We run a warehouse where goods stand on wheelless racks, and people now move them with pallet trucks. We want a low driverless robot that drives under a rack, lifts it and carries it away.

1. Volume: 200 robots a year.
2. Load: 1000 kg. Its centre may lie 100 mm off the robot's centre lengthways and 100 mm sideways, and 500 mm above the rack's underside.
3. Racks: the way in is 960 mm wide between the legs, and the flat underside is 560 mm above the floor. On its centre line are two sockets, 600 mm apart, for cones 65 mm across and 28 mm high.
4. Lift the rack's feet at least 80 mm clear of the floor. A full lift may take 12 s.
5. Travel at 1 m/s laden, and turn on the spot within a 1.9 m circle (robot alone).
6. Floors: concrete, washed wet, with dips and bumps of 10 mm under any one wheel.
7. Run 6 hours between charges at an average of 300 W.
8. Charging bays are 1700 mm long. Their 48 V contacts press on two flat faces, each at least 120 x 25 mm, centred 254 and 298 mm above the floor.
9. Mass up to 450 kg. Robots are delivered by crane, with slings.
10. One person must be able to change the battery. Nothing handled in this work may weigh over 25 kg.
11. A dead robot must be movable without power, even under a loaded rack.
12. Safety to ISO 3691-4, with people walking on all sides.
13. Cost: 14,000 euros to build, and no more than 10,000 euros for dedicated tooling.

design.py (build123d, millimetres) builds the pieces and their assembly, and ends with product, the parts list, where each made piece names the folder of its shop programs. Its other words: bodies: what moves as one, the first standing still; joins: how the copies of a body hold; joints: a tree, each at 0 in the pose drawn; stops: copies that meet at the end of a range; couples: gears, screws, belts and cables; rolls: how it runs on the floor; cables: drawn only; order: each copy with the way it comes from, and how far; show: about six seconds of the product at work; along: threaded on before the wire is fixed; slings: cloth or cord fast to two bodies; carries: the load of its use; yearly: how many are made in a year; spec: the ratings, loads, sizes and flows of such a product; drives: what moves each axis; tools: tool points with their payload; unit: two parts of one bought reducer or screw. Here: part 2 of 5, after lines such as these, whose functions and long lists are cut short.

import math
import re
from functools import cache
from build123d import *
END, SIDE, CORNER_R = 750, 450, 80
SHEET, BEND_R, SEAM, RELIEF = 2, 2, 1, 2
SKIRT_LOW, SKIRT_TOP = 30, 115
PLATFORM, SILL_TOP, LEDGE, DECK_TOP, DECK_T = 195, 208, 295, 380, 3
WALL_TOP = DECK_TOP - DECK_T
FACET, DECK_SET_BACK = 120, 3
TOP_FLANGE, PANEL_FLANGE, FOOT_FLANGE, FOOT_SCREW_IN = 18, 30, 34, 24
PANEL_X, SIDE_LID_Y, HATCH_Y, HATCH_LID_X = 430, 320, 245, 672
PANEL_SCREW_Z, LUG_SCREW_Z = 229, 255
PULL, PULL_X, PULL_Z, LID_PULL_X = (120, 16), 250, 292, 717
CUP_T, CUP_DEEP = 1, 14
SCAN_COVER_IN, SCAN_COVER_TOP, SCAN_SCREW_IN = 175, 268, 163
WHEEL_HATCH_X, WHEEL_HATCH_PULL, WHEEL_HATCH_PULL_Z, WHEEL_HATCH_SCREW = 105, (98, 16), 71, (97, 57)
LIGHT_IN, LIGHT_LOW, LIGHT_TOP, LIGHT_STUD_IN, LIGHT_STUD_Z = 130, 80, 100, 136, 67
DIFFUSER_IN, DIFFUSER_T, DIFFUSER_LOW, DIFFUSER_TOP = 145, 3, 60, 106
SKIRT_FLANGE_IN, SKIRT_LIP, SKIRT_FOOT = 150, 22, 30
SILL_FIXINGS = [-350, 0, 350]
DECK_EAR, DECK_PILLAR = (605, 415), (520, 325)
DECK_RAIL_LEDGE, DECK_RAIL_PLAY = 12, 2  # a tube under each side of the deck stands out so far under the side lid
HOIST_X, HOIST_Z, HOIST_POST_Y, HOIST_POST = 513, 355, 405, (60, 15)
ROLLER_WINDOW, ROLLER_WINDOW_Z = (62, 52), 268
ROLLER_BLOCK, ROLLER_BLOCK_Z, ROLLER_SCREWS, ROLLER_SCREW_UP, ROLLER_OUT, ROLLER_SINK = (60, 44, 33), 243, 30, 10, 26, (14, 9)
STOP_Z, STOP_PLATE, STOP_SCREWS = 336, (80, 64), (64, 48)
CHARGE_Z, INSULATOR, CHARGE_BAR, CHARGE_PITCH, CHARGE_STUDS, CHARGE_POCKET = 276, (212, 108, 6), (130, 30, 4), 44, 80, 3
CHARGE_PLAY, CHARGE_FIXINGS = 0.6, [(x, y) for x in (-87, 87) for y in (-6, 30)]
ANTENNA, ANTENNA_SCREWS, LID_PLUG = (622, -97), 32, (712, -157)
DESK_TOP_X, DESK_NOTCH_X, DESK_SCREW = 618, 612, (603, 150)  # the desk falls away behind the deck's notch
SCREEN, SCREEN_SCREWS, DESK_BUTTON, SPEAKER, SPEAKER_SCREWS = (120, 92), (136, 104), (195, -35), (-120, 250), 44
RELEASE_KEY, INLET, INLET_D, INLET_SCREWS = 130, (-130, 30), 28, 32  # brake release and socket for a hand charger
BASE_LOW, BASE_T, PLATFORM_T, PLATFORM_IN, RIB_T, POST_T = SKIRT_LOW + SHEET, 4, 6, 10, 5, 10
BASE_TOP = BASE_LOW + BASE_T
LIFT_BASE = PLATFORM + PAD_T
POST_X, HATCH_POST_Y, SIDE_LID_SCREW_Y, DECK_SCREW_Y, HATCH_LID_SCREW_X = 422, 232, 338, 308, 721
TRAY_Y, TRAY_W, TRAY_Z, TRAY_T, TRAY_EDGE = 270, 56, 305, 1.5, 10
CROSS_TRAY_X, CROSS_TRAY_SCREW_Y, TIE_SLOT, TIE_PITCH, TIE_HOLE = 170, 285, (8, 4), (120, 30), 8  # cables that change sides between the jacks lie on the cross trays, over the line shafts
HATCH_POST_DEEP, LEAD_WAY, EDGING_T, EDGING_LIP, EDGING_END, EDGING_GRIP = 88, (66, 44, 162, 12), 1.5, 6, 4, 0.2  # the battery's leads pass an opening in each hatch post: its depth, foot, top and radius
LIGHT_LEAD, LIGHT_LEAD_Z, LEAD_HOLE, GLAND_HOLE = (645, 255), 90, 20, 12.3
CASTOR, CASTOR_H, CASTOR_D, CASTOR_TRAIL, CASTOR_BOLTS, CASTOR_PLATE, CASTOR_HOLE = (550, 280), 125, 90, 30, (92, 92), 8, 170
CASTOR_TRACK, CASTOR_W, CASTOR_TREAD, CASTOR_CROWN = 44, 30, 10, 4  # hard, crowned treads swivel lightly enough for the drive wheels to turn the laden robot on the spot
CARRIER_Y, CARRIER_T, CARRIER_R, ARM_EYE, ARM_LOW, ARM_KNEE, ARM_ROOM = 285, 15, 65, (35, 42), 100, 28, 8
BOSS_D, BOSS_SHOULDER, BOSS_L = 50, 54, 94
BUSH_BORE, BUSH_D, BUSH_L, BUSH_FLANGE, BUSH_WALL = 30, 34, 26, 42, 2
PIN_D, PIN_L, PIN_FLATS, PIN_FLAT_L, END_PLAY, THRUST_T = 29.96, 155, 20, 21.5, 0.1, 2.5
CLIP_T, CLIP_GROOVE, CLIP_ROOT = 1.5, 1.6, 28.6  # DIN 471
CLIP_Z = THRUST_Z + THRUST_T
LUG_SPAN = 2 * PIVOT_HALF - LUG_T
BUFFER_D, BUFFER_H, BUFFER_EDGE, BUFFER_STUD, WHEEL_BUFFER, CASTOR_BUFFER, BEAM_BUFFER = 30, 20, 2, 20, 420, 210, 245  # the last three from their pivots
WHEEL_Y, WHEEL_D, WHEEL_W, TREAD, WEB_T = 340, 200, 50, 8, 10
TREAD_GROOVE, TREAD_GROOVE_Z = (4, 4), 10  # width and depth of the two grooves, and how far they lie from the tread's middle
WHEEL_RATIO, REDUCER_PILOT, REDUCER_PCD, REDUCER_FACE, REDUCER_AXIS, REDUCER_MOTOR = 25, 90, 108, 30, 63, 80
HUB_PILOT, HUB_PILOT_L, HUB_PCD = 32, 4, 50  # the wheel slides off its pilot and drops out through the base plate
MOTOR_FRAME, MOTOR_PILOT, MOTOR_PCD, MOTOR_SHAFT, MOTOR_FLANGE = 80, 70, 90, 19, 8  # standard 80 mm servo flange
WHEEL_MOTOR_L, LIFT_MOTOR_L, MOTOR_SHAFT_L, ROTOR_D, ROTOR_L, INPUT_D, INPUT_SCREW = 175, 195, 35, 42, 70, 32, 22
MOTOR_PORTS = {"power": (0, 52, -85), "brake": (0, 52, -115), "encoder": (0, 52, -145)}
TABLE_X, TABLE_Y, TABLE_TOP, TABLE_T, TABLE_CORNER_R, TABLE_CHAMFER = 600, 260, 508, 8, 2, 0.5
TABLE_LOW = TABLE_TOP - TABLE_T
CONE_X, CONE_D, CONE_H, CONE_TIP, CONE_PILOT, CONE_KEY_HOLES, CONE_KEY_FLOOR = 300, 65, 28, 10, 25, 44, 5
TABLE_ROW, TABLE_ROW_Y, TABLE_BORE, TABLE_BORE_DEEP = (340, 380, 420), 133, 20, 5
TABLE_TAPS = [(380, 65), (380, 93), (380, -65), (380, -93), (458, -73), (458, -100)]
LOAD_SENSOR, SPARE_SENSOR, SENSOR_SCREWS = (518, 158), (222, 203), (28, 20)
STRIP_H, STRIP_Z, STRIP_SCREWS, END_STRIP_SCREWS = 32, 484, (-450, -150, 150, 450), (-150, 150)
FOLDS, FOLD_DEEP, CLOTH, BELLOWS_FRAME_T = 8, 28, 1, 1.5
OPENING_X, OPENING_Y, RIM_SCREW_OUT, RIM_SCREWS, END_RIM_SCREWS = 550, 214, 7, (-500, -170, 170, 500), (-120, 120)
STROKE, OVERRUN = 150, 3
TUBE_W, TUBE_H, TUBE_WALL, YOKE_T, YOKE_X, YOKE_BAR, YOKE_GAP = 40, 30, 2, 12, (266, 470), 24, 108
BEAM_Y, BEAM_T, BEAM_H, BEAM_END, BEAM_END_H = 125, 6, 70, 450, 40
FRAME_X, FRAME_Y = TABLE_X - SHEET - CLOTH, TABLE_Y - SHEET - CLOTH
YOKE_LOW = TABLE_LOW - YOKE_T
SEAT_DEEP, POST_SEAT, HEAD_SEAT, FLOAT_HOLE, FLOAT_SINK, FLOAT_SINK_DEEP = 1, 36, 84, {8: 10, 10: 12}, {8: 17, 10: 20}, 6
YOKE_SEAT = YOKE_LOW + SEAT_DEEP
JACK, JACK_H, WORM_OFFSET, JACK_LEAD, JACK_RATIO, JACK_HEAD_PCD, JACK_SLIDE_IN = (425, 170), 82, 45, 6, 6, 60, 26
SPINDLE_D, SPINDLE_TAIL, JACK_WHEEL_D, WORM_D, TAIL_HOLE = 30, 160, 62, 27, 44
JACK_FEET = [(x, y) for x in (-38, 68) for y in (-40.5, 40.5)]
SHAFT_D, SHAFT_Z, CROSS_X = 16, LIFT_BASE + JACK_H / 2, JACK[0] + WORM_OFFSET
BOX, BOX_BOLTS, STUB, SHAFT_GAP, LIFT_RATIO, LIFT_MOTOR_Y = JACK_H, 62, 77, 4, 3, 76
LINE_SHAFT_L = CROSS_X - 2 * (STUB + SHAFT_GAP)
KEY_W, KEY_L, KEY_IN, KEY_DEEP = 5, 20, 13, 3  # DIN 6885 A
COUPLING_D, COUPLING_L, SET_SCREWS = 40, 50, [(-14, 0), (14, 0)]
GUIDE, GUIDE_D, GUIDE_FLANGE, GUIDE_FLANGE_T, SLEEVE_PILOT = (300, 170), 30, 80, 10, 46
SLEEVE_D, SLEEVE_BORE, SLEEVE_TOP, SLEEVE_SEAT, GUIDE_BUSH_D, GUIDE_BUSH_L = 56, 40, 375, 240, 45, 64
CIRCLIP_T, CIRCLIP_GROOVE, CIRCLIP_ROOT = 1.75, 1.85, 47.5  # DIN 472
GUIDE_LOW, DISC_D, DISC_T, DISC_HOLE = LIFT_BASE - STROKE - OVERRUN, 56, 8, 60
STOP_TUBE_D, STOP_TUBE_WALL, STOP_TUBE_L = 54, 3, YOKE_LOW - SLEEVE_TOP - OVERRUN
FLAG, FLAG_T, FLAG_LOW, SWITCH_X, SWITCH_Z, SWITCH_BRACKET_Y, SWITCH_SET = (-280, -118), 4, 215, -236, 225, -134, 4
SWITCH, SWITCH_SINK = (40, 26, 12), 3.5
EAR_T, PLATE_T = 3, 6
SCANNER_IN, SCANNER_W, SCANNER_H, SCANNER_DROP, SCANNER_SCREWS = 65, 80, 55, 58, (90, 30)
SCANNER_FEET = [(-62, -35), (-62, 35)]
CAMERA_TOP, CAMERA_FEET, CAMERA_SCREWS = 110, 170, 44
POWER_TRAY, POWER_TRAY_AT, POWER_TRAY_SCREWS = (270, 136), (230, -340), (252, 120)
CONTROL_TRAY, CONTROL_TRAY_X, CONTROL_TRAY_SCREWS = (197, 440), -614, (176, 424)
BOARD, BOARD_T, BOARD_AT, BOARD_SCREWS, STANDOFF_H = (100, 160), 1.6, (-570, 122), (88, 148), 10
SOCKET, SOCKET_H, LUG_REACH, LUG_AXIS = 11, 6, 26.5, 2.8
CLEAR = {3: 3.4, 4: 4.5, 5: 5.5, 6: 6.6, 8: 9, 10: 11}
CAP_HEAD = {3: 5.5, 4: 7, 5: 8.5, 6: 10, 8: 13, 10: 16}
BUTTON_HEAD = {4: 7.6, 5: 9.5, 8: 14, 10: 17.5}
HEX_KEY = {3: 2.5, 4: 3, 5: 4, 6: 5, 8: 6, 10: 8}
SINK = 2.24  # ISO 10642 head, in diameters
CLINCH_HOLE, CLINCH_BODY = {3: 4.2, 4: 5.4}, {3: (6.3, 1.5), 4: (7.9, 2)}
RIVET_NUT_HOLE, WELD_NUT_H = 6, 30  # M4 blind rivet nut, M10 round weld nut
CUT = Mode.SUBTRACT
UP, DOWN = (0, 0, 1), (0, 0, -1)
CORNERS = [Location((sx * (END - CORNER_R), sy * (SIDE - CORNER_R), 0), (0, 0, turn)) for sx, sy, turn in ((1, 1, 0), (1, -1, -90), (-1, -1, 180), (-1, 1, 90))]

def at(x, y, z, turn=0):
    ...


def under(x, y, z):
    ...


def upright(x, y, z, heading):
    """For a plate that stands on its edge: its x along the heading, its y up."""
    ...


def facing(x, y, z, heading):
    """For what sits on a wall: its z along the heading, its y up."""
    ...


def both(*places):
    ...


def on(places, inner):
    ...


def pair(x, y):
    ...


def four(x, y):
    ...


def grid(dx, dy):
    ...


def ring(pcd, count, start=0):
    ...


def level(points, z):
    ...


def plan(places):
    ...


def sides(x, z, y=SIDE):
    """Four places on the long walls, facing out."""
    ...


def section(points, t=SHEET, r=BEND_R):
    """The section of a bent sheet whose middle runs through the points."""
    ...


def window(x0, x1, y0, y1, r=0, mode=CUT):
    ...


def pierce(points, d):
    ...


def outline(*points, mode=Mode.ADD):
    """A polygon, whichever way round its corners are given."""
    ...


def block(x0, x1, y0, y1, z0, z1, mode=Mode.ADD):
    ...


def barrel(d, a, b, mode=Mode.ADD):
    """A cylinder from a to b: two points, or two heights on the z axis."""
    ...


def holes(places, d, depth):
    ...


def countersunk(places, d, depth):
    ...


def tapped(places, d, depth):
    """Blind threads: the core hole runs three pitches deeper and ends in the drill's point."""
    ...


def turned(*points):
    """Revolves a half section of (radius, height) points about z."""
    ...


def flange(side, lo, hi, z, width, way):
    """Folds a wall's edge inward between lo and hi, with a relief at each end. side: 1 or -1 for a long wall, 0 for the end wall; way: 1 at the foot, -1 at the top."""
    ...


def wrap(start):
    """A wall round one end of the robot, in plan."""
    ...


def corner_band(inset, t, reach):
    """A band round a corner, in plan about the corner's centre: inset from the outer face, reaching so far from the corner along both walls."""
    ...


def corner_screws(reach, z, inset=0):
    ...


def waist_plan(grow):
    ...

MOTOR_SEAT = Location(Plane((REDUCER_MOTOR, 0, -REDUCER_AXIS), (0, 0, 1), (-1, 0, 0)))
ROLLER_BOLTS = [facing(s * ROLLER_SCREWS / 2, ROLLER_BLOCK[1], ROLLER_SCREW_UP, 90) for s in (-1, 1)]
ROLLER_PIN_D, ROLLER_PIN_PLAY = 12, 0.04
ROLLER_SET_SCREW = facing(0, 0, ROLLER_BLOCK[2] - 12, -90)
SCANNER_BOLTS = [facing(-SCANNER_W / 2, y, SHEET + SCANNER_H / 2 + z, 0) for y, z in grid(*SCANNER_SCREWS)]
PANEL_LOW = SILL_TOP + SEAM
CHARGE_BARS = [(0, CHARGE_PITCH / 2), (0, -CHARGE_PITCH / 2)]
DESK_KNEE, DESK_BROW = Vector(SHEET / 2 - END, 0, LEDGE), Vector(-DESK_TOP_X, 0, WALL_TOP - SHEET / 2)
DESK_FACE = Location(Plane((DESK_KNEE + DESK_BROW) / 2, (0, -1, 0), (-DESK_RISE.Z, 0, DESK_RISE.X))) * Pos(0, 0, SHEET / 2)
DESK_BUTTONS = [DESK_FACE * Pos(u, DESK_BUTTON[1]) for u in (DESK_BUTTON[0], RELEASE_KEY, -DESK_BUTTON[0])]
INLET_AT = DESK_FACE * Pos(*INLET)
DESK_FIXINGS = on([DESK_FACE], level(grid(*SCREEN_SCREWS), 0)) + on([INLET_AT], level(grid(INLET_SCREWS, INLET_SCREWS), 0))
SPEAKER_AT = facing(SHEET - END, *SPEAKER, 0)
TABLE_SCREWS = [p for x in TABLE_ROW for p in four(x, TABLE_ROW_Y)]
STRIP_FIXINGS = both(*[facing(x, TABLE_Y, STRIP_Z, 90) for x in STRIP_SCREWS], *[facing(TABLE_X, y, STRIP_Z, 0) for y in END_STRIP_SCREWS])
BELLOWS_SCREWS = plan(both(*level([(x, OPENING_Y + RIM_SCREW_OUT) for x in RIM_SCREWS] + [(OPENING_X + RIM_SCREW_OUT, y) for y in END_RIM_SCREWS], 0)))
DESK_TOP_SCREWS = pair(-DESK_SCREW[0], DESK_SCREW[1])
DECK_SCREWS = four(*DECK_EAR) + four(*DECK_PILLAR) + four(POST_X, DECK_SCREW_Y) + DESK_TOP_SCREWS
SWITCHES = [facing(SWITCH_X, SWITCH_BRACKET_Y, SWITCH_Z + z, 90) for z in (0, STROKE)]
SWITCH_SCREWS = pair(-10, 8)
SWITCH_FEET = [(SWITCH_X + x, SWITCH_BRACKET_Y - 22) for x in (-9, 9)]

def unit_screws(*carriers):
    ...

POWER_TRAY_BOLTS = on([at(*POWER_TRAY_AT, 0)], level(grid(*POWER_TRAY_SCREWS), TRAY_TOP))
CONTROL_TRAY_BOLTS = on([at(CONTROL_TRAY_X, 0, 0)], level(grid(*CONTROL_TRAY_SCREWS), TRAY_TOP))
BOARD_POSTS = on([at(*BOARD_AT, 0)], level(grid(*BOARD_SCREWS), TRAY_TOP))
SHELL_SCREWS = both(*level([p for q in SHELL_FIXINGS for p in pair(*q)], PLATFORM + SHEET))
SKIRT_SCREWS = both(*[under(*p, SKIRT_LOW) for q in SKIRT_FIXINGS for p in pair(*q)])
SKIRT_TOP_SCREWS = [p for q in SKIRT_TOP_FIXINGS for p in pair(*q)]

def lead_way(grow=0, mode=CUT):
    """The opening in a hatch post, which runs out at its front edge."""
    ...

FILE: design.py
@cache
def make_pivot_boss():
    """Both bushes' seats are one bore, cut after welding."""
    end, bore, r, shoulder = BOSS_L / 2, BUSH_D / 2, BOSS_D / 2, BOSS_SHOULDER / 2
    with BuildPart() as boss:
        turned((bore, BUSH_WALL - end), (bore + BUSH_WALL, -end), (r - 1, -end), (r, 1 - end), (r, CARRIER_T / 2), (shoulder, CARRIER_T / 2),
               (shoulder, end - 1), (shoulder - 1, end), (bore + BUSH_WALL, end), (bore, end - BUSH_WALL))
    return boss.part


PIN_SCREWS = [facing(0, -PIN_FLATS / 2, s * LUG_SPAN / 2, -90) for s in (1, -1)]


@cache
def make_pivot_pin():
    r, end = PIN_D / 2, PIN_L / 2
    half = [(r, CLIP_Z), (CLIP_ROOT / 2, CLIP_Z), (CLIP_ROOT / 2, CLIP_Z + CLIP_GROOVE), (r, CLIP_Z + CLIP_GROOVE), (r, end - 1), (r - 1, end), (0, end)]
    with BuildPart() as pin:
        turned(*half, *[(x, -z) for x, z in half[::-1]])
        for up, out in four(1, 1):
            block(-r, r, up * PIN_FLATS / 2, up * r, out * (end - PIN_FLAT_L), out * end, CUT)
        holes(PIN_SCREWS, CLEAR[10], PIN_FLATS)
    return pin.part


# ---- Lift: table, cones and strips, and under them the mechanism
KEYS = [s * (LINE_SHAFT_L / 2 - KEY_IN) for s in (-1, 1)]


@cache
def make_line_shaft():
    r, half = SHAFT_D / 2 - 0.01, LINE_SHAFT_L / 2
    with BuildPart() as shaft:
        turned((0, -half), (r - 0.5, -half), (r, 0.5 - half), (r, half - 0.5), (r - 0.5, half), (0, half))
        with BuildSketch(Plane.YZ.offset(SHAFT_D / 2 - KEY_DEEP)):
            with Locations(*[(0, z) for z in KEYS]):
                SlotOverall(KEY_L, KEY_W, 90)
        extrude(amount=KEY_W, mode=CUT)
    return shaft.part


@cache
def make_guide_flange():
    """Its underside is faced square to the sleeve after welding."""
    with BuildPart() as plate:
        with BuildSketch():
            RectangleRounded(GUIDE_FLANGE, GUIDE_FLANGE, 8)
            Circle(SLEEVE_PILOT / 2 + 0.2, mode=CUT)
            pierce(grid(BOX_BOLTS, BOX_BOLTS), CLEAR[6])
        extrude(amount=GUIDE_FLANGE_T)
    return plate.part


@cache
def make_guide_sleeve():
    foot = LIFT_BASE + GUIDE_FLANGE_T
    top, seat, bore, pilot, r = SLEEVE_TOP - foot, SLEEVE_SEAT - foot, GUIDE_BUSH_D / 2, SLEEVE_PILOT / 2, SLEEVE_D / 2
    groove = seat + 2 * GUIDE_BUSH_L
    with BuildPart() as sleeve:
        turned((SLEEVE_BORE / 2, -8), (pilot - 0.5, -8), (pilot, -7.5), (pilot, 0), (r, 0), (r, top - 0.5), (r - 0.5, top), (bore + 0.5, top), (bore, top - 0.5), (bore, seat), (SLEEVE_BORE / 2, seat))
        barrel(CIRCLIP_ROOT, groove, groove + CIRCLIP_GROOVE, CUT)
    return sleeve.part


@cache
def make_guide_post():
    """Ground, hardened shafting with a lead-in and an M10 thread at each end."""
    r, length = GUIDE_D / 2, YOKE_SEAT - GUIDE_LOW
    with BuildPart() as post:
        turned((0, 0), (r - 1, 0), (r, 1), (r, length - 1), (r - 1, length), (0, length))
        tapped([under(0, 0, 0), at(0, 0, length)], 10, 24)
    return post.part


@cache
def make_stop_disc():
    with BuildPart() as disc:
        barrel(DISC_D, 0, DISC_T)
        countersunk([at(0, 0, DISC_T)], 10, DISC_T)
    return disc.part


@cache
def make_stop_tube():
    with BuildPart() as tube:
        barrel(STOP_TUBE_D, 0, STOP_TUBE_L)
        barrel(STOP_TUBE_D - 2 * STOP_TUBE_WALL, 0, STOP_TUBE_L, CUT)
    return tube.part


YOKE_SCREWS = {10: pair(*GUIDE), 8: plan(on(level(pair(*JACK), 0), level(ring(JACK_HEAD_PCD, 4, 45), 0)))}
YOKE_SEATS = {POST_SEAT: pair(*GUIDE), HEAD_SEAT: pair(*JACK)}


@cache
def make_yoke():
    x0, x1, y = *YOKE_X, FRAME_Y - TUBE_W
    with BuildPart() as yoke:
        with BuildSketch():
            window(x0, x1, -y, y, mode=Mode.ADD)
            window(x0 - 40, x1 - YOKE_BAR, -YOKE_GAP, YOKE_GAP, 20)
            pierce([p for p in TABLE_SCREWS if p[0] > 0], 8)
        extrude(amount=YOKE_T)
        for d, points in YOKE_SEATS.items():
            holes(level(points, SEAT_DEEP), d, SEAT_DEEP)
        for d, points in YOKE_SCREWS.items():
            holes(level(points, YOKE_T), FLOAT_HOLE[d], YOKE_T)
            holes(level(points, YOKE_T), FLOAT_SINK[d], FLOAT_SINK_DEEP)
    return yoke.part


@cache
def make_table_beam():
    """Carries the middle of the table to the yokes, beside the jack heads."""
    notch = YOKE_X[0] - SEAM / 2
    half = [(notch, 0), (notch, -YOKE_T), (BEAM_END, -YOKE_T), (BEAM_END, -BEAM_END_H), (notch, -BEAM_H)]
    with BuildPart() as beam:
        with BuildSketch():
            outline(*half, *[(-x, z) for x, z in half[::-1]])
            with Locations((0, -BEAM_END_H)):  # for the ties of the load sensors' cable
                with GridLocations(TIE_PITCH[0], 0, 5, 1):
                    Circle(TIE_HOLE / 2, mode=CUT)
        extrude(amount=BEAM_T / 2, both=True)
    return beam.part


TUBE_R = 3


def frame_tube(length, screws=()):
    with BuildPart() as tube:
        with BuildSketch(Plane.YZ):
            RectangleRounded(TUBE_W, TUBE_H, TUBE_R)
            RectangleRounded(TUBE_W - 2 * TUBE_WALL, TUBE_H - 2 * TUBE_WALL, TUBE_R - TUBE_WALL, mode=CUT)
        extrude(amount=length / 2, both=True)
        if screws:
            holes([facing(x, TUBE_W / 2, STRIP_Z - TABLE_LOW + TUBE_H / 2, 90) for x in screws], RIVET_NUT_HOLE, TUBE_WALL)
    return tube.part


@cache
def make_long_tube():
    return frame_tube(2 * FRAME_X, STRIP_SCREWS)


@cache
def make_cross_tube():
    return frame_tube(2 * (FRAME_Y - TUBE_W), END_STRIP_SCREWS)


@cache
def make_switch_flag():
    toe = SWITCH_X + 10 - FLAG[0]
    with BuildPart() as flag:
        with BuildSketch():
            outline((-10, 0), (toe, 0), (toe, 20), (10, 20), (10, YOKE_LOW - FLAG_LOW), (-10, YOKE_LOW - FLAG_LOW))
        extrude(amount=FLAG_T / 2, both=True)
    return flag.part


@cache
def make_switch_bracket():
    with BuildPart() as bracket:
        extrude(Plane.YZ * section([(-34, EAR_T / 2), (-EAR_T / 2, EAR_T / 2), (-EAR_T / 2, SWITCH_Z + STROKE + SWITCH[1] / 2 + 2 - PLATFORM)], EAR_T, EAR_T), amount=SWITCH[0] / 2, both=True)
        with BuildSketch():  # the switches' gap is set in these slots
            with Locations(*[(x - SWITCH_X, y - SWITCH_BRACKET_Y) for x, y in SWITCH_FEET]):
                SlotCenterToCenter(SWITCH_SET, CLEAR[4], 90)
        extrude(amount=EAR_T, mode=CUT)
        holes([Pos(-SWITCH_X, -SWITCH_BRACKET_Y, -PLATFORM) * p for p in on(SWITCHES, level(SWITCH_SCREWS, 0))], 3, EAR_T)
    return bracket.part


@cache
def make_table_plate():
    with BuildPart() as table:
        with BuildSketch():
            RectangleRounded(2 * TABLE_X, 2 * TABLE_Y, TABLE_CORNER_R)
            pierce(TABLE_SCREWS, CLEAR[8])
            pierce([(-CONE_X, 0), (CONE_X, 0)], CONE_PILOT)
            pierce(plan(both(*level(TABLE_TAPS, 0))), 8)
            pierce(plan(on(both(at(*SPARE_SENSOR, 0)), level(grid(*SENSOR_SCREWS), 0))), 6)
            pierce(plan(both(at(*LOAD_SENSOR, 0))), 12.5)
        extrude(amount=TABLE_T)
        chamfer(table.faces().sort_by(Axis.Z)[-1].outer_wire().edges(), TABLE_CHAMFER)
        holes(level(TABLE_SCREWS, TABLE_T), TABLE_BORE, TABLE_BORE_DEEP)
        countersunk(on(both(at(*LOAD_SENSOR, 0)), level(grid(*SENSOR_SCREWS), TABLE_T)), 4, TABLE_T)
    return table.part


CONE_LAND = 2


@cache
def make_cone():
    pilot, foot = CONE_PILOT / 2 - 0.08, 0.5 - TABLE_T
    with BuildPart() as cone:
        turned((0, foot), (pilot - 0.5, foot), (pilot, foot + 0.5), (pilot, 0), (CONE_D / 2, 0), (CONE_D / 2, CONE_LAND), (CONE_TIP / 2, CONE_H), (0, CONE_H))
        tapped([under(0, 0, foot)], 10, 16)
        holes(level(ring(CONE_KEY_HOLES, 2), CONE_H), 5, CONE_H - CONE_KEY_FLOOR)  # for a pin spanner
    return cone.part


def strip(length, width, screws):
    with BuildPart() as bar:
        with BuildSketch():
            Rectangle(length, width)
            pierce([(x, 0) for x in screws], CLEAR[4])
        extrude(amount=SHEET)
    return bar.part


@cache
def make_edge_strip():
    return strip(2 * TABLE_X, STRIP_H, STRIP_SCREWS)


@cache
def make_end_strip():
    return strip(2 * (TABLE_Y - SHEET), STRIP_H, END_STRIP_SCREWS)


# ---- Upper body
@cache
def make_end_shell():
    start, top, ledge = PANEL_X + SEAM, WALL_TOP - PLATFORM, LEDGE - SHEET - PLATFORM
    x_cut, y_cut, x_scan, y_scan = END - FACET - SEAM, SIDE - FACET - SEAM, END - SCAN_COVER_IN, SIDE - SCAN_COVER_IN
    with BuildPart() as shell:
        extrude(wrap(start), amount=top, dir=UP)
        block(x_scan, END, y_scan, SIDE, 0, SCAN_COVER_TOP - PLATFORM, CUT)
        block(END - SHEET, END, -HATCH_Y - SEAM / 2, HATCH_Y + SEAM / 2, SILL_TOP - PLATFORM, top, CUT)
        flange(0, -y_scan, y_scan, 0, FOOT_FLANGE, 1)
        for s in (1, -1):
            block(x_cut, END, s * y_cut, s * SIDE, ledge, top, CUT)
            flange(s, start, x_scan, 0, FOOT_FLANGE, 1)
            flange(s, start, x_cut, top, SIDE - DECK_EAR[1] + 10, -1)
            block(start, DECK_EAR[0] - 15, s * (SIDE - TOP_FLANGE), s * (DECK_EAR[1] - 10), top - SHEET, top, CUT)
            flange(0, *sorted((s * (HATCH_Y + SEAM / 2), s * y_cut)), top, TOP_FLANGE, -1)
            block(HOIST_X - ROLLER_WINDOW[0] / 2, HOIST_X + ROLLER_WINDOW[0] / 2, s * (SIDE - SHEET), s * SIDE, *[ROLLER_WINDOW_Z - PLATFORM + k * ROLLER_WINDOW[1] / 2 for k in (-1, 1)], CUT)
        holes(sides(HOIST_X, HOIST_Z - PLATFORM)[:2], 18, SHEET)
        holes(level(plan(SHELL_SCREWS[:6]), SHEET), CLEAR[5], SHEET)
        holes(level(pair(*DECK_EAR), top), CLINCH_HOLE[4], SHEET)
    return shell.part


@cache
def make_corner_ledge():
    tail = CORNER_R - FACET - SEAM
    with BuildPart() as ledge:
        with BuildSketch() as plan_view:
            outline((tail, CORNER_R), (CORNER_R, CORNER_R), (CORNER_R, tail), (CORNER_R - 6, tail), (tail, CORNER_R - 6))
            fillet(plan_view.vertices().sort_by_distance((CORNER_R, CORNER_R))[0], CORNER_R)
        extrude(amount=SHEET)
    return ledge.part


@cache
def make_corner_facet():
    half = (FACET / 2 + SEAM) * math.sqrt(2) - SHEET
    with BuildPart() as facet:
        with BuildSketch():
            window(-half, half, LEDGE - STOP_Z, WALL_TOP - STOP_Z, mode=Mode.ADD)
            window(-22, 22, -22, 22, 4)
            pierce(grid(*STOP_SCREWS), CLINCH_HOLE[4])
        extrude(amount=-SHEET)
    return facet.part


@cache
def make_stop_plate():
    with BuildPart() as plate:
        with BuildSketch():
            RectangleRounded(*STOP_PLATE, 2)
            pierce([(0, 0)], 22.3)  # IEC 60947-5-1 panel hole
            pierce(grid(*STOP_SCREWS), CLEAR[4])
        extrude(amount=SHEET)
    return plate.part


@cache
def make_scanner_cover():
    with BuildPart() as cover:
        extrude(corner_band(0, SHEET, SCAN_COVER_IN - SEAM), amount=SCAN_COVER_TOP - SEAM - PLATFORM, dir=UP)
        holes(corner_screws(SCAN_SCREW_IN, LUG_SCREW_Z - PLATFORM), CLEAR[5], SHEET)
    return cover.part


@cache
def make_sill():
    with BuildPart() as sill:
        extrude(Plane.YZ * section([(-FOOT_FLANGE, SHEET / 2), (-SHEET / 2, SHEET / 2), (-SHEET / 2, SILL_TOP - PLATFORM)]), amount=PANEL_X + SEAM / 2, both=True)
        holes(level([(x, -FOOT_SCREW_IN) for x in SILL_FIXINGS], SHEET), CLEAR[5], SHEET)
    return sill.part


def panel_blank(half, screw, lip, channel=False):
    """A wall panel with a flange along its top, or along top and foot, and a screw in each lower corner; z points out."""
    top = WALL_TOP - PANEL_LOW - SHEET / 2
    foot = [(SHEET / 2, -lip), (SHEET / 2, -SHEET / 2)] if channel else [(0, -SHEET / 2)]
    extrude(Plane.YZ * section([*foot, (top, -SHEET / 2), (top, -lip)]), amount=half, both=True)
    holes(level([(s * screw, PANEL_SCREW_Z - PANEL_LOW) for s in (1, -1)], 0), CLEAR[5], SHEET)


@cache
def make_side_panel():
    with BuildPart() as panel:
        panel_blank(PANEL_X, POST_X, PANEL_FLANGE, channel=True)
        with Locations(*[(s * PULL_X, PULL_Z - PANEL_LOW) for s in (1, -1)]):
            Box(*PULL, 2 * SHEET, mode=CUT)
    return panel.part


@cache
def make_end_hatch():
    with BuildPart() as hatch:
        panel_blank(HATCH_Y - SEAM / 2, HATCH_POST_Y, TOP_FLANGE)
        with Locations((0, CHARGE_Z - PANEL_LOW)):
            Box(CHARGE_BAR[0], CHARGE_PITCH + CHARGE_BAR[1], 2 * SHEET, mode=CUT)
        holes(level([(x, y + CHARGE_Z - PANEL_LOW) for x, y in CHARGE_FIXINGS], 0), CLINCH_HOLE[4], SHEET)
    return hatch.part


@cache
def make_pull_cup():
    x, y, floor = PULL[0] / 2 + 2.5, PULL[1] / 2 + 3.5, CUP_T / 2 - CUP_DEEP
    with BuildPart() as cup:
        extrude(Plane.YZ * section([(-y, 0), (-y, floor), (y, floor), (y, 0)], CUP_T, CUP_T), amount=x - 2.5, both=True)
        extrude(Plane.XZ * section([(-x, 0), (-x, floor), (x, floor), (x, 0)], CUP_T, CUP_T), amount=y - 2.5, both=True)
    return cup.part


@cache
def make_deck():
    x, y = END - DECK_SET_BACK, SIDE - DECK_SET_BACK
    with BuildPart() as deck:
        with BuildSketch() as plan_view:
            Rectangle(2 * x, 2 * y)
            chamfer(plan_view.vertices(), FACET - 2 * DECK_SET_BACK + 1)
            window(-OPENING_X, OPENING_X, -OPENING_Y, OPENING_Y, 5)
            for s in (1, -1):
                window(-PANEL_X - SEAM, PANEL_X + SEAM, s * SIDE_LID_Y, s * SIDE)
            window(HATCH_LID_X, END, -HATCH_Y, HATCH_Y)
            window(-END, -DESK_NOTCH_X, -HATCH_Y, HATCH_Y)
            pierce(BELLOWS_SCREWS, CLINCH_HOLE[4])
            pierce([ANTENNA], 21)
        extrude(amount=DECK_T)
        countersunk(level(DECK_SCREWS, DECK_T) + on([at(*ANTENNA, 0)], level(grid(ANTENNA_SCREWS, ANTENNA_SCREWS), DECK_T)), 4, DECK_T)
    return deck.part


@cache
def make_deck_rail():
    """Stitch-welded under the deck from panel post to panel post. It carries a knee or foot on the deck's side or on the side lid"""
    return frame_tube(2 * (POST_X - POST_T / 2 - DECK_RAIL_PLAY))


@cache
def make_side_lid():
    with BuildPart() as lid:
        block(-PANEL_X, PANEL_X, SIDE_LID_Y + SEAM - SIDE, -DECK_SET_BACK, 0, DECK_T)
        countersunk(level([(s * POST_X, SIDE_LID_SCREW_Y - SIDE) for s in (1, -1)], DECK_T), 4, DECK_T)
    return lid.part


@cache
def make_hatch_lid():
    with BuildPart() as lid:
        with BuildSketch():
            window(HATCH_LID_X + SEAM - END, -DECK_SET_BACK, SEAM - HATCH_Y, HATCH_Y - SEAM, mode=Mode.ADD)
            with Locations((LID_PULL_X - END, 0)):
                Rectangle(*PULL[::-1], mode=CUT)
            pierce([(LID_PLUG[0] - END, LID_PLUG[1])], 20)
        extrude(amount=DECK_T)
        countersunk(level(pair(HATCH_LID_SCREW_X - END, HATCH_POST_Y), DECK_T), 4, DECK_T)
    return lid.part


DESK_AT, DESK_HALF = at(-END, 0, PANEL_LOW), HATCH_Y - SEAM / 2 - SHEET


@cache
def make_desk():
    own = DESK_AT.inverse()
    knee, brow = (p - DESK_AT.position for p in (DESK_KNEE, DESK_BROW))
    with BuildPart() as desk:
        extrude(Plane.XZ * section([(knee.X, 0), (knee.X, knee.Z), (brow.X, brow.Z), (END - DESK_SCREW[0] + 12, brow.Z)]), amount=DESK_HALF, both=True)
        with Locations(own * DESK_FACE):
            Box(*SCREEN, 4 * SHEET, mode=CUT)
        holes(on([own], DESK_FIXINGS), CLINCH_HOLE[4], SHEET)
        holes([own * INLET_AT], INLET_D + 0.5, SHEET)
        holes(on([own * SPEAKER_AT], level([(0, 0), *ring(17, 6), *ring(33, 12), *grid(SPEAKER_SCREWS, SPEAKER_SCREWS)], 0)), CLEAR[4], SHEET)
        holes([own * p for p in DESK_BUTTONS], 22.3, SHEET)
        holes([own * facing(-END, s * HATCH_POST_Y, LUG_SCREW_Z, 180) for s in (1, -1)], CLEAR[5], SHEET)
        holes([own * p for p in level(DESK_TOP_SCREWS, WALL_TOP)], CLINCH_HOLE[4], SHEET)
    return desk.part


@cache
def make_desk_cheek():
    top, back = WALL_TOP - PANEL_LOW, END - DESK_NOTCH_X
    with BuildPart() as cheek:
        with BuildSketch():
            outline((0, 0), (14, 0), (14, LEDGE - PANEL_LOW - 8), (back, top - 14), (back, top), (0, top))
        extrude(amount=SHEET / 2, both=True)
    return cheek.part


@cache
def make_roller_block():
    w, deep, high = ROLLER_BLOCK
    with BuildPart() as mount:
        block(-w / 2, w / 2, 0, deep, 0, high)
        holes([at(0, ROLLER_OUT, high)], ROLLER_PIN_D, high)
        holes([ROLLER_SET_SCREW], 6, ROLLER_OUT)
        holes(ROLLER_BOLTS, CLEAR[8], deep)
        holes(ROLLER_BOLTS, *ROLLER_SINK)
    return mount.part


@cache
def make_roller_pin():
    r = (ROLLER_PIN_D - ROLLER_PIN_PLAY) / 2
    with BuildPart() as pin:
        turned((0, -24), (r - 0.5, -24), (r, -23.5), (r, 0), (9.5, 0), (10, 0.5), (10, 15), (13, 15), (13, 16.5), (12.5, 17), (0, 17))  # seat of a 6204 bearing
    return pin.part


@cache
def make_charge_insulator():
    with BuildPart() as plate:
        with BuildSketch():
            RectangleRounded(*INSULATOR[:2], 3)
            pierce(grid(CHARGE_STUDS, CHARGE_PITCH), CLEAR[6])
        extrude(amount=INSULATOR[2])
        with BuildSketch(Plane.XY.offset(INSULATOR[2])):
            with Locations(*CHARGE_BARS):
                RectangleRounded(CHARGE_BAR[0] + CHARGE_PLAY, CHARGE_BAR[1] + CHARGE_PLAY, 4 + CHARGE_PLAY / 2)
        extrude(amount=-CHARGE_POCKET, mode=CUT)
        countersunk(level(CHARGE_FIXINGS, INSULATOR[2]), 4, INSULATOR[2])
    return plate.part


@cache
def make_charge_bar():
    with BuildPart() as bar:
        with BuildSketch():
            RectangleRounded(*CHARGE_BAR[:2], 4)
            pierce([(s * CHARGE_STUDS / 2, 0) for s in (1, -1)], 6)
        extrude(amount=CHARGE_BAR[2])
    return bar.part


# ---- Skirt
@cache
def make_skirt():
    start, top, x_end, y_end = WHEEL_HATCH_X + SEAM, SKIRT_TOP - SHEET - SKIRT_LOW, END - SKIRT_FLANGE_IN, SIDE - SKIRT_FLANGE_IN
    with BuildPart() as skirt:
        extrude(wrap(start), amount=top, dir=UP)
        for side, lo, hi in ((1, start, x_end), (-1, start, x_end), (0, -y_end, y_end)):
            flange(side, lo, hi, 0, SKIRT_FOOT, 1)
            flange(side, lo, hi, top, SKIRT_LIP, -1)
        for s in (1, -1):
            block(END - LIGHT_IN, END, s * (SIDE - LIGHT_IN), s * SIDE, LIGHT_LOW - SKIRT_LOW, LIGHT_TOP - SKIRT_LOW, CUT)
        holes(on(CORNERS[:2], corner_screws(LIGHT_STUD_IN, LIGHT_STUD_Z - SKIRT_LOW)), 4, SHEET)  # flush studs under the paint
        holes(level(plan(SKIRT_SCREWS[:6]), SHEET), CLEAR[5], SHEET)  # wide for their M4 screws: the skirt is set to its seams
        holes(level(SKIRT_TOP_SCREWS, top), CLINCH_HOLE[3], SHEET)
    return skirt.part


@cache
def make_skirt_top():
    set_back = 1.5
    with BuildPart() as top:
        with BuildSketch():
            RectangleRounded(2 * (END - set_back), 2 * (SIDE - set_back), CORNER_R - set_back)
            outline(*waist_plan(SEAM), mode=CUT)
            window(-END, SEAM / 2, -SIDE, SIDE)
        extrude(amount=SHEET)
        countersunk(level(SKIRT_TOP_SCREWS, SHEET), 3, SHEET)
    return top.part


@cache
def make_wheel_hatch():
    with BuildPart() as hatch:
        with BuildSketch():
            window(-WHEEL_HATCH_X, WHEEL_HATCH_X, 0, SKIRT_TOP - SHEET - SKIRT_LOW - SEAM / 2, mode=Mode.ADD)
            with Locations((0, WHEEL_HATCH_PULL_Z - SKIRT_LOW)):
                Rectangle(*WHEEL_HATCH_PULL, mode=CUT)
            pierce([(s * WHEEL_HATCH_SCREW[0], WHEEL_HATCH_SCREW[1] - SKIRT_LOW) for s in (1, -1)], CLEAR[5])
        extrude(amount=-SHEET)
    return hatch.part


@cache
def make_diffuser():
    with BuildPart() as lens:
        extrude(corner_band(SHEET, DIFFUSER_T, DIFFUSER_IN), amount=DIFFUSER_TOP - DIFFUSER_LOW, dir=UP)
        studs = corner_screws(LIGHT_STUD_IN, LIGHT_STUD_Z - DIFFUSER_LOW, SHEET)
        holes(studs, CLEAR[4], DIFFUSER_T)
        with Locations(*studs):  # open below: it drops over its studs
            Box(CLEAR[4], LIGHT_STUD_Z - DIFFUSER_LOW, DIFFUSER_T, align=(Align.CENTER, Align.MAX, Align.MAX), mode=CUT)
    return lens.part


# ---- Trays, brackets and the board
def mounting_plate(size, middle, bolts, carrier, standoffs=()):
    own = Pos(*middle).inverse()
    with BuildPart() as plate:
        with BuildSketch():
            RectangleRounded(*size, 6)
            pierce(plan(on([own], bolts)), CLEAR[5])
            pierce(plan(on([own], unit_screws(carrier))), 4)
            if standoffs:
                pierce(plan(on([own], standoffs)), 3)
        extrude(amount=PLATE_T)
    return plate.part


@cache
def make_power_tray():
    return mounting_plate(POWER_TRAY, POWER_TRAY_AT, POWER_TRAY_BOLTS, "power tray")


@cache
def make_control_tray():
    return mounting_plate(CONTROL_TRAY, (CONTROL_TRAY_X, 0), CONTROL_TRAY_BOLTS, "control tray", BOARD_POSTS)


def tray_blank(half, screw, ties):
    """A shallow channel, back up, with a tongue for the screw at each end and slots for cable ties."""
    y, z = TRAY_W / 2 - TRAY_T / 2, TRAY_T / 2
    extrude(Plane.YZ * section([(-y, -TRAY_EDGE), (-y, z), (y, z), (y, -TRAY_EDGE)], TRAY_T, TRAY_T), amount=half, both=True)
    block(-screw - 8, screw + 8, 6 - y, y - 6, 0, TRAY_T)
    holes(level([(-screw, 0), (screw, 0)], TRAY_T), CLEAR[4], TRAY_T)
    with GridLocations(*TIE_PITCH, ties, 2):
        Box(*TIE_SLOT, 4 * TRAY_T, mode=CUT)


@cache
def make_cable_tray():
    with BuildPart() as tray:
        tray_blank(POST_X - POST_T, POST_X, 7)
        holes(level([(s * CROSS_TRAY_X, CROSS_TRAY_SCREW_Y - TRAY_Y) for s in (1, -1)], TRAY_T), CLINCH_HOLE[4], TRAY_T)
    return tray.part

@cache
def make_cross_tray():
    with BuildPart() as tray:
        tray_blank(TRAY_Y - TRAY_W / 2 - SEAM, CROSS_TRAY_SCREW_Y, 4)
    return tray.part


@cache
def make_scanner_bracket():
    x = -SCANNER_W / 2 - EAR_T / 2
    with BuildPart() as bracket:
        extrude(Plane.XZ * section([(SCANNER_FEET[0][0] - 10, EAR_T / 2), (x, EAR_T / 2), (x, SHEET + SCANNER_H)], EAR_T, EAR_T), amount=52, both=True)
        holes(level(SCANNER_FEET, EAR_T), CLEAR[5], EAR_T)
        holes(SCANNER_BOLTS, CLINCH_HOLE[4], EAR_T)
    return bracket.part


@cache
def make_camera_bracket():
    foot, top, leg, toe = SHEET / 2, CAMERA_TOP - BASE_TOP + SHEET / 2, 60, CAMERA_FEET / 2 + 10
    with BuildPart() as bracket:
        extrude(Plane.XZ * section([(-toe, foot), (-leg, foot), (-leg, top), (leg, top), (leg, foot), (toe, foot)]), amount=32, both=True)
        holes(level([(s * CAMERA_FEET / 2, 0) for s in (1, -1)], SHEET) + level(grid(CAMERA_SCREWS, CAMERA_SCREWS), top + foot), CLEAR[4], SHEET)
        holes([at(0, 0, top + foot)], 20, SHEET)
    return bracket.part


@cache
def make_io_board():
    with BuildPart() as board:
        with BuildSketch():
            Rectangle(*BOARD)
            pierce(grid(*BOARD_SCREWS), 3.2)
        extrude(amount=BOARD_T)
    return board.part


# ---- Bought: screws and small parts
def hexagon(across, z0, z1, mode=Mode.ADD):
    with BuildSketch(Plane.XY.offset(z0)) as sketch:
        RegularPolygon(across / 2, 6, major_radius=False)
    extrude(sketch.sketch, amount=z1 - z0, mode=mode)


@cache
def make_screw(size):
    standard, thread = size.split(" M")
    d, length = (int(n) for n in thread.split("x"))
    r, tip = d / 2, min(0.6, 0.12 * d)
    shank = [(0, -length), (r - tip, -length), (r, tip - length)]
    with BuildPart() as screw:
        if standard == "ISO4762":
            head = CAP_HEAD[d] / 2
            turned(*shank, (r, 0), (head, 0), (head, 0.9 * d), (0.9 * head, d), (0, d))
            hexagon(HEX_KEY[d], 0.45 * d, d, CUT)
        elif standard == "ISO7380":
            head, high = BUTTON_HEAD[d] / 2, 0.55 * d
            with BuildSketch(Plane.XZ):
                with BuildLine():
                    Polyline((0.4 * head, high), (0, high), *shank, (r, 0), (head, 0), (head, 0.15 * high))
                    ThreePointArc((head, 0.15 * high), (0.75 * head, 0.65 * high), (0.4 * head, high))
                make_face()
            revolve(axis=Axis.Z)
            hexagon(0.6 * d, 0.4 * high, high, CUT)
        elif standard == "ISO4017":
            turned(*shank, (r, 0), (0, 0))
            hexagon(CAP_HEAD[d], 0, 0.64 * d)
        elif standard == "ISO10642":
            turned(*shank, (r, r - SINK * r), (SINK * r, 0), (0, 0))
            hexagon(0.6 * d, -0.44 * d, 0, CUT)
        else:
            turned(*shank, (r, 0), (0, 0))
            hexagon(r, -0.5 * d, 0, CUT)
    return screw.part


@cache
def make_ring(outside, bore, high):
    with BuildPart() as part:
        barrel(outside, 0, high)
        barrel(bore, 0, high, CUT)
    return part.part


@cache
def make_lock_nut():
    with BuildPart() as nut:
        hexagon(7, 0, 3.2)
        turned((2, 3.2), (3.3, 3.2), (2.8, 5), (2, 5))
        barrel(4, 0, 5, CUT)
    return nut.part


@cache
def make_nut(d, across, high):
    with BuildPart() as nut:
        hexagon(across, 0, high)
        barrel(d, 0, high, CUT)
    return nut.part


@cache
def make_clinch_nut(d):
    shank, (body, high) = CLINCH_HOLE[d] / 2, CLINCH_BODY[d]
    with BuildPart() as nut:
        turned((d / 2, -0.9), (shank, -0.9), (shank, 0), (body / 2, 0), (body / 2, high), (d / 2, high))
    return nut.part


@cache
def make_rivet_nut():
    r = RIVET_NUT_HOLE / 2
    with BuildPart() as nut:  # without the collar that folds behind the wall
        turned((2, -10), (r - 0.4, -10), (r, -9.6), (r, 0), (4.5, 0), (4.5, CLOTH), (2.35, CLOTH), (2.35, -5.5), (2, -5.5))
    return nut.part


@cache
def make_ring_terminal():
    with BuildPart() as terminal:
        with BuildSketch():
            Circle(6)
            window(0, 14, -2.4, 2.4, mode=Mode.ADD)
            Circle(3.2, mode=CUT)
        extrude(amount=1)
        barrel(6.7, (13, 0, LUG_AXIS), (LUG_REACH, 0, LUG_AXIS))
    return terminal.part


@cache
def make_stud(d, length):
    r, tip = d / 2, min(0.6, 0.12 * d)
    with BuildPart() as stud:  # self-clinching: without the ribbed head and the groove that lock it in the sheet
        turned((0, 0), (r, 0), (r, length - tip), (r - tip, length), (0, length))
    return stud.part


@cache
def make_standoff():
    with BuildPart() as standoff:
        hexagon(5.5, 0, STANDOFF_H)
        barrel(3, -6, 0)
        barrel(3, STANDOFF_H - 6, STANDOFF_H, CUT)
    return standoff.part


def key(place, width=KEY_W):
    """A parallel key on the place, its length along x."""
    with BuildSketch(place) as sketch:
        SlotOverall(KEY_L, width)
    extrude(sketch.sketch, amount=width)


@cache
def make_key():
    with BuildPart() as part:
        key(Plane.XY)
    return part.part


@cache
def make_circlip():
    with BuildPart() as clip:
        with BuildSketch():
            Circle(CIRCLIP_ROOT / 2)
            with Locations((1, 0)):
                Circle(CIRCLIP_ROOT / 2 - 3.3, mode=CUT)
            with Locations(*pair(19.5, 7)):
                Circle(3)
                Circle(1.25, mode=CUT)
            window(10, 30, -4.5, 4.5)
        extrude(amount=CIRCLIP_T)
    return clip.part


@cache
def make_gland():
    with BuildPart() as gland:
        hexagon(15, 0, 3.5)
        turned((3, -8), (6, -8), (6, 5.5), (8.35, 5.5), (8.35, 16), (6, 22), (3, 22))
        barrel(6, -8, 22, CUT)
    return gland.part


@cache
def make_hole_plug():
    with BuildPart() as plug:
        turned((0, 0), (8.75, 0), (8.75, -8.7), (9.45, -8.7), (10.4, -3.8), (9.95, -DECK_T), (9.95, 0), (12, 0), (12, 1.2), (9, 1.5), (0, 1.5))
        with Locations((0, 0, -4.75)):
            with PolarLocations(10, 6):
                Box(10, 2, 7.9, mode=CUT)
    return plug.part


@cache
def make_cable_bush():
    r, bore = LEAD_HOLE / 2 - 0.05, 7.5
    with BuildPart() as bush:
        turned((bore + 1, -11), (r - 0.5, -11), (r + 0.45, -PLATFORM_T - 0.8), (r, -PLATFORM_T), (r, 0), (12, 0), (12, 1.6), (bore + 0.8, 1.6), (bore, 0.8), (bore, -0.5), (bore + 1, -1.5))
        with Locations((0, 0, -7)):
            with PolarLocations(r, 4):
                Box(r, 2, 8, mode=CUT)
    return bush.part


@cache
def make_edging():
    """A channel whose lips spring apart over the post's edge."""
    lip = POST_T / 2 - EDGING_GRIP
    with BuildPart() as edging:
        for inside, half, mode in ((-EDGING_T, lip + EDGING_T, Mode.ADD), (0, lip, CUT)):
            with BuildSketch():
                lead_way(EDGING_LIP, Mode.ADD)
                lead_way(inside)
                window(-EDGING_END, HATCH_POST_DEEP, 0, WALL_TOP)
            extrude(amount=half, both=True, mode=mode)
    return edging.part


@cache
def make_buffer():
    r = BUFFER_D / 2
    with BuildPart() as buffer:
        turned((0, -BUFFER_STUD), (4, -BUFFER_STUD), (4, 0), (r, 0), (r, BUFFER_H - BUFFER_EDGE), (r - BUFFER_EDGE, BUFFER_H), (0, BUFFER_H))
    return buffer.part


@cache
def make_flanged_bush():
    bore, r, end = BUSH_BORE / 2, BUSH_D / 2, BUSH_WALL - BUSH_L
    with BuildPart() as bush:  # wrapped from strip: without its joint
        turned((bore, end), (r - 0.4, end), (r, end + 1), (r, 0), (BUSH_FLANGE / 2, 0), (BUSH_FLANGE / 2, BUSH_WALL), (bore, BUSH_WALL))
        fillet(bush.edges().group_by(Axis.Z)[-1].sort_by(SortBy.RADIUS)[0], 0.9 * BUSH_WALL)
    return bush.part


@cache
def make_shaft_circlip():
    r = CLIP_ROOT / 2
    with BuildPart() as clip:
        with BuildSketch():
            with Locations((0, 0.7)):
                Circle(r + 2.8)
            window(-6.1, 6.1, -r - 4.5, -r / 2, 1, Mode.ADD)
            Circle(r, mode=CUT)
            window(-2.1, 2.1, -2 * r, 0)
            pierce([(s * 4.1, -r - 2.4) for s in (1, -1)], 2)
        extrude(amount=CLIP_T)
    return clip.part


# ---- Bought: motors and gearing
PLAY = 0.1  # between the fixed and the turning part of a unit, on the diameter
MOTOR_SCREWS = level(ring(MOTOR_PCD, 4, 45), 0)
INPUT_TAP = facing(-INPUT_D / 2, 0, INPUT_SCREW, 180)


@cache
def make_stator(length):
    with BuildPart() as stator:
        with BuildSketch():
            RectangleRounded(MOTOR_FRAME, MOTOR_FRAME, 5)
            pierce(plan(MOTOR_SCREWS), CLEAR[6])
        extrude(amount=-MOTOR_FLANGE)
        with BuildSketch(Plane.XY.offset(-MOTOR_FLANGE)):
            Rectangle(MOTOR_FRAME, MOTOR_FRAME)
            with GridLocations(MOTOR_FRAME, MOTOR_FRAME, 2, 2):
                RectangleRounded(30, 30, 6, mode=CUT)
        extrude(amount=MOTOR_FLANGE - length)
        chamfer(stator.faces().sort_by(Axis.Z)[0].edges(), 2)
        barrel(MOTOR_PILOT - 0.04, 0, 3)
        for x, y, z in MOTOR_PORTS.values():
            barrel(20, (x, MOTOR_FRAME / 2, z), (x, y, z))
        barrel(MOTOR_SHAFT + PLAY, 20 - length, 3, CUT)
        barrel(ROTOR_D + 1, -ROTOR_L - 20.1, -19.9, CUT)
    return stator.part


@cache
def make_rotor(length):
    with BuildPart() as rotor:
        barrel(MOTOR_SHAFT, 21 - length, MOTOR_SHAFT_L)
        chamfer(rotor.edges().sort_by(Axis.Z)[-1], 0.5)
        barrel(ROTOR_D, -ROTOR_L - 20, -20)
        key(Plane((0, MOTOR_SHAFT / 2 - 3.5, MOTOR_SHAFT_L - 13), (0, 0, 1), (0, 1, 0)), 6)
    return rotor.part


def motor_seat(place, deep):
    """The side of a reducer that takes the motor: flange, pilot recess, tapped holes and the bore for its input."""
    with Locations(place):
        Box(MOTOR_FRAME, MOTOR_FRAME, 35, align=(Align.CENTER, Align.CENTER, Align.MIN))
    into = place * Rotation(180, 0, 0)
    holes([into], MOTOR_PILOT, 4)
    holes([into], INPUT_D + PLAY, deep)
    holes(on([into], MOTOR_SCREWS), 6, 15)
    holes([place * facing(-MOTOR_FRAME / 2, 0, INPUT_SCREW, 180)], 8, MOTOR_FRAME / 2)  # the set screw is reached through here


def input_sleeve(length):
    barrel(INPUT_D, 5, length)
    barrel(MOTOR_SHAFT, 0, MOTOR_SHAFT_L + 1, CUT)
    block(-3, 3, 0, MOTOR_SHAFT / 2 + 2.8, 0, MOTOR_SHAFT_L + 1, CUT)
    holes([INPUT_TAP], 5, INPUT_D / 2)


def bevel_gear(apex, way, near, far, slope, back):
    """A bevel gear from near to far along its axis, as its pitch cone and hub"""
    with Locations(Plane(Vector(apex) + Vector(way) * near, z_dir=way)):
        Cone(near * slope - 0.3, far * slope - 0.3, far - near, align=(Align.CENTER, Align.CENTER, Align.MIN))
    barrel(2 * (far * slope - 0.3), *[tuple(Vector(apex) + Vector(way) * k) for k in (far, far + back)])


@cache
def make_wheel_reducer_input():
    with BuildPart() as sleeve:
        input_sleeve(REDUCER_MOTOR - 11)
    return sleeve.part


@cache
def make_lift_reducer_input():
    with BuildPart() as sleeve:
        input_sleeve(LIFT_MOTOR_Y - 34)
        bevel_gear((0, 0, LIFT_MOTOR_Y), DOWN, 20, 30, 1 / LIFT_RATIO, 4)
    return sleeve.part


@cache
def make_wheel_reducer_housing():
    with BuildPart() as housing:
        turned((0, -18), (46, -18), (46, -12), (62, -12), (62, 0), (REDUCER_PILOT / 2 - 0.02, 0), (REDUCER_PILOT / 2 - 0.02, 19), (REDUCER_PILOT / 2 - 1, 20), (0, 20))
        with BuildSketch(Plane.XY.offset(-18)):
            RectangleRounded(90, 90, 4)
        extrude(amount=-90)
        motor_seat(MOTOR_SEAT, REDUCER_MOTOR)
        holes(level(ring(REDUCER_PCD, 8), 0), 6, 12)
        barrel(64 + PLAY, -PLAY, 20, CUT)
        barrel(20 + PLAY, -REDUCER_AXIS - 20 - PLAY, 0, CUT)
    return housing.part


@cache
def make_wheel_reducer_output():
    pilot, nose = HUB_PILOT / 2 - 0.02, REDUCER_FACE + HUB_PILOT_L
    with BuildPart() as output:
        turned((0, -REDUCER_AXIS - 20), (10, -REDUCER_AXIS - 20), (10, 0), (32, 0), (32, REDUCER_FACE), (pilot, REDUCER_FACE), (pilot, nose - 0.5), (pilot - 0.5, nose), (0, nose))
        holes(level(ring(HUB_PCD, 8), REDUCER_FACE), 6, 14)
    return output.part


def gear_case():
    with BuildSketch(Plane.XY.offset(-BOX / 2)) as case:
        RectangleRounded(BOX, BOX, 4)
        pierce(grid(BOX_BOLTS, BOX_BOLTS), CLEAR[6])
    extrude(case.sketch, amount=BOX)


def keyed_shaft(start, end, *keyed):
    """A shaft along x with a key underneath at each of the ends named."""
    barrel(SHAFT_D - 0.02, (start, 0, 0), (end, 0, 0))
    for x in keyed:
        key(Plane((x - math.copysign(KEY_IN, x), 0, KEY_DEEP - SHAFT_D / 2), (1, 0, 0), DOWN))


@cache
def make_lift_reducer_housing():
    with BuildPart() as housing:
        gear_case()
        motor_seat(upright(0, LIFT_MOTOR_Y, 0, 0), LIFT_MOTOR_Y)
        barrel(SHAFT_D + PLAY, (-BOX, 0, 0), (BOX, 0, 0), CUT)
        barrel(62, (-18, 0, 0), (18 + PLAY, 0, 0), CUT)
    return housing.part


@cache
def make_lift_reducer_output():
    with BuildPart() as shaft:
        keyed_shaft(-STUB, STUB, -STUB, STUB)
        bevel_gear((0, 0, 0), (1, 0, 0), 20 / LIFT_RATIO, 30 / LIFT_RATIO, LIFT_RATIO, 8)
    return shaft.part


@cache
def make_bevel_box_housing():
    with BuildPart() as housing:
        gear_case()
        barrel(SHAFT_D + PLAY, (-BOX, 0, 0), (0, 0, 0), CUT)
        barrel(SHAFT_D + PLAY, (0, -BOX, 0), (0, BOX, 0), CUT)
        Box(54, 54, 54, mode=CUT)
    return housing.part


@cache
def make_bevel_box_input():
    with BuildPart() as shaft:
        keyed_shaft(-STUB, -20, -STUB)
        bevel_gear((0, 0, 0), (-1, 0, 0), 14, 24, 1, 2.9)
    return shaft.part


@cache
def make_bevel_box_output():
    with BuildPart() as shaft:
        keyed_shaft(-STUB, STUB, -STUB, STUB)
        bevel_gear((0, 0, 0), (1, 0, 0), 14, 24, 1, 2.9)
    return shaft.part


@cache
def make_jack_housing():
    with BuildPart() as housing:
        with BuildSketch():
            window(-50, 80, -52.5, 52.5, 6, Mode.ADD)
            pierce(JACK_FEET, CLEAR[8])
        extrude(amount=JACK_H)
        barrel(48, JACK_H, JACK_H + 12)
        barrel(40, -SPINDLE_TAIL - 10, 0)  # the tail tube: at full stroke the spindle still runs through the whole housing
        barrel(SPINDLE_D + PLAY, -SPINDLE_TAIL - 7, JACK_H + 12, CUT)
        barrel(JACK_WHEEL_D + PLAY, JACK_H / 2 - 15 - PLAY, JACK_H / 2 + 15 + PLAY, CUT)
        barrel(WORM_D + 1, (WORM_OFFSET, -25 - PLAY, JACK_H / 2), (WORM_OFFSET, 25 + PLAY, JACK_H / 2), CUT)
        barrel(SHAFT_D + PLAY, (WORM_OFFSET, -60, JACK_H / 2), (WORM_OFFSET, 60, JACK_H / 2), CUT)
    return housing.part


@cache
def make_jack_worm():
    reach = JACK[1] - STUB - SHAFT_GAP
    with BuildPart() as worm:
        keyed_shaft(-reach, reach, -reach, reach)
        barrel(WORM_D, (-25, 0, 0), (25, 0, 0))
    return worm.part


@cache
def make_jack_spindle():
    top = YOKE_SEAT - LIFT_BASE
    with BuildPart() as spindle:
        turned((0, -SPINDLE_TAIL), (SPINDLE_D / 2, -SPINDLE_TAIL), (SPINDLE_D / 2, top - 38), (20, top - 38), (20, top - 10), (40, top - 10), (40, top), (0, top))
        holes(level(ring(JACK_HEAD_PCD, 4, 45), top), 8, 10)
    return spindle.part


@cache
def make_coupling():
    """Both hubs and the spider as one solid"""
    with BuildPart() as coupling:
        barrel(COUPLING_D, (-COUPLING_L / 2, 0, 0), (COUPLING_L / 2, 0, 0))
        chamfer(coupling.edges().filter_by(GeomType.CIRCLE), 1)
        barrel(SHAFT_D, (-COUPLING_L, 0, 0), (COUPLING_L, 0, 0), CUT)
        block(-COUPLING_L, COUPLING_L, -KEY_W / 2, KEY_W / 2, -SHAFT_D / 2 - 2.3, 0, CUT)
        holes(level(SET_SCREWS, COUPLING_D / 2), 6, COUPLING_D / 2)
    return coupling.part


# ---- Bought: drive wheels and castors
HUB_SEAT = CARRIER_Y + REDUCER_FACE - WHEEL_Y


@cache
def make_wheel_hub():
    rim, half, bore = WHEEL_D / 2 - TREAD, WHEEL_W / 2, HUB_PILOT / 2
    with BuildPart() as hub:
        turned((bore, HUB_SEAT + 1), (bore + 1, HUB_SEAT), (rim, HUB_SEAT), (rim, half), (rim - 6, half), (rim - 6, HUB_SEAT + WEB_T), (bore, HUB_SEAT + WEB_T))
        fillet(hub.edges().filter_by(GeomType.CIRCLE).filter_by(lambda e: abs(e.radius - rim + 6) < 0.01 and abs(e.center().Z) < half - 1), 2)
        holes(level(ring(HUB_PCD, 8), HUB_SEAT + WEB_T), CLEAR[6], WEB_T)
        holes(level(ring(124, 6), HUB_SEAT + WEB_T), 25, WEB_T)
    return hub.part


@cache
def make_wheel_tread():
    r, half, crown = WHEEL_D / 2, WHEEL_W / 2, 0.6
    with BuildPart() as tread:
        turned((r - TREAD, -half), (r - crown, -half), (r, 0), (r - crown, half), (r - TREAD, half))
        fillet(tread.edges().filter_by(GeomType.CIRCLE).filter_by(lambda e: abs(e.radius - r + crown) < 0.01), 3)
        wide, deep = TREAD_GROOVE
        with BuildSketch(*[Plane.XY.offset(s * TREAD_GROOVE_Z - wide / 2) for s in (1, -1)]):
            Circle(r)
            Circle(r - deep, mode=CUT)
        extrude(amount=wide, mode=CUT)
    return tread.part


@cache
def make_castor_plate():
    with BuildPart() as plate:
        with BuildSketch():
            RectangleRounded(112, 112, 10)
            pierce(grid(*CASTOR_BOLTS), CLEAR[10])
        extrude(amount=-CASTOR_PLATE)
        turned((0, -CASTOR_PLATE), (38, -CASTOR_PLATE), (38, -18), (12, -18), (12, -25), (16, -25), (16, -28), (0, -28))  # race and king pin
    return plate.part


@cache
def make_castor_fork():
    axle = (-CASTOR_TRAIL, CASTOR_D / 2 - CASTOR_H)
    with BuildPart() as fork:
        with BuildSketch(Plane.XZ):
            with Locations(axle):
                Circle(20)
            outline((-38, -31), (axle[0] - 20, axle[1]), (axle[0] + 16, axle[1] - 12), (32, -31))
        extrude(amount=6.9, both=True)
        barrel(76, -32, -18 - PLAY / 2)
        barrel(24 + PLAY, -25, -18, CUT)
        barrel(32 + PLAY, -28 - PLAY, PLAY - 25, CUT)
        barrel(20 + PLAY, (axle[0], -10, axle[1]), (axle[0], 10, axle[1]), CUT)
    return fork.part


@cache
def make_castor_wheel():
    """Both wheels, which turn each on its own bearings, and their axle as one solid"""
    r, inner, outer = CASTOR_D / 2, (CASTOR_TRACK - CASTOR_W) / 2, (CASTOR_TRACK + CASTOR_W) / 2
    shoulder, rim, web = r - CASTOR_CROWN, r - CASTOR_TREAD, outer - 4
    with BuildPart() as wheel:
        with BuildSketch(Plane.XZ):
            with BuildLine():
                Line((0, -web), (0, web))
                Polyline((shoulder, -inner), (10, -inner), (10, inner), (shoulder, inner))
                for s in (1, -1):
                    ThreePointArc((shoulder, s * inner), (r, s * CASTOR_TRACK / 2), (shoulder, s * outer))
                    Polyline((shoulder, s * outer), (rim, s * outer), (rim - 2, s * web), (0, s * web))
            make_face()
        revolve(axis=Axis.Z)
    return wheel.part


# ---- Bought: bellows
@cache
def make_bellows():
    foot, cuff, steps = BELLOWS_FRAME_T, STRIP_Z - STRIP_H / 2 - DECK_TOP, 2 * FOLDS - 1
    with BuildPart() as bellows:
        for wall, mode in ((0, Mode.ADD), (4 * CLOTH, CUT)):
            for k in range(steps + 1):
                inset = SHEET + wall + (0 if k % 2 else FOLD_DEEP)
                with BuildSketch(Plane.XY.offset(foot + (cuff - CLOTH - foot) * k / steps)):
                    Rectangle(2 * (TABLE_X - inset), 2 * (TABLE_Y - inset))
            loft(ruled=True, mode=mode)
        with BuildSketch(Plane.XY.offset(cuff - CLOTH)):
            Rectangle(2 * (FRAME_X + CLOTH), 2 * (FRAME_Y + CLOTH))
            Rectangle(2 * FRAME_X, 2 * FRAME_Y, mode=CUT)
        extrude(amount=STRIP_H)
        holes([Pos(0, 0, -DECK_TOP) * p for p in STRIP_FIXINGS], 9.5, SHEET + CLOTH)  # the cuff hooks over the rivet nuts' heads, on which the strips seat
    return bellows.part
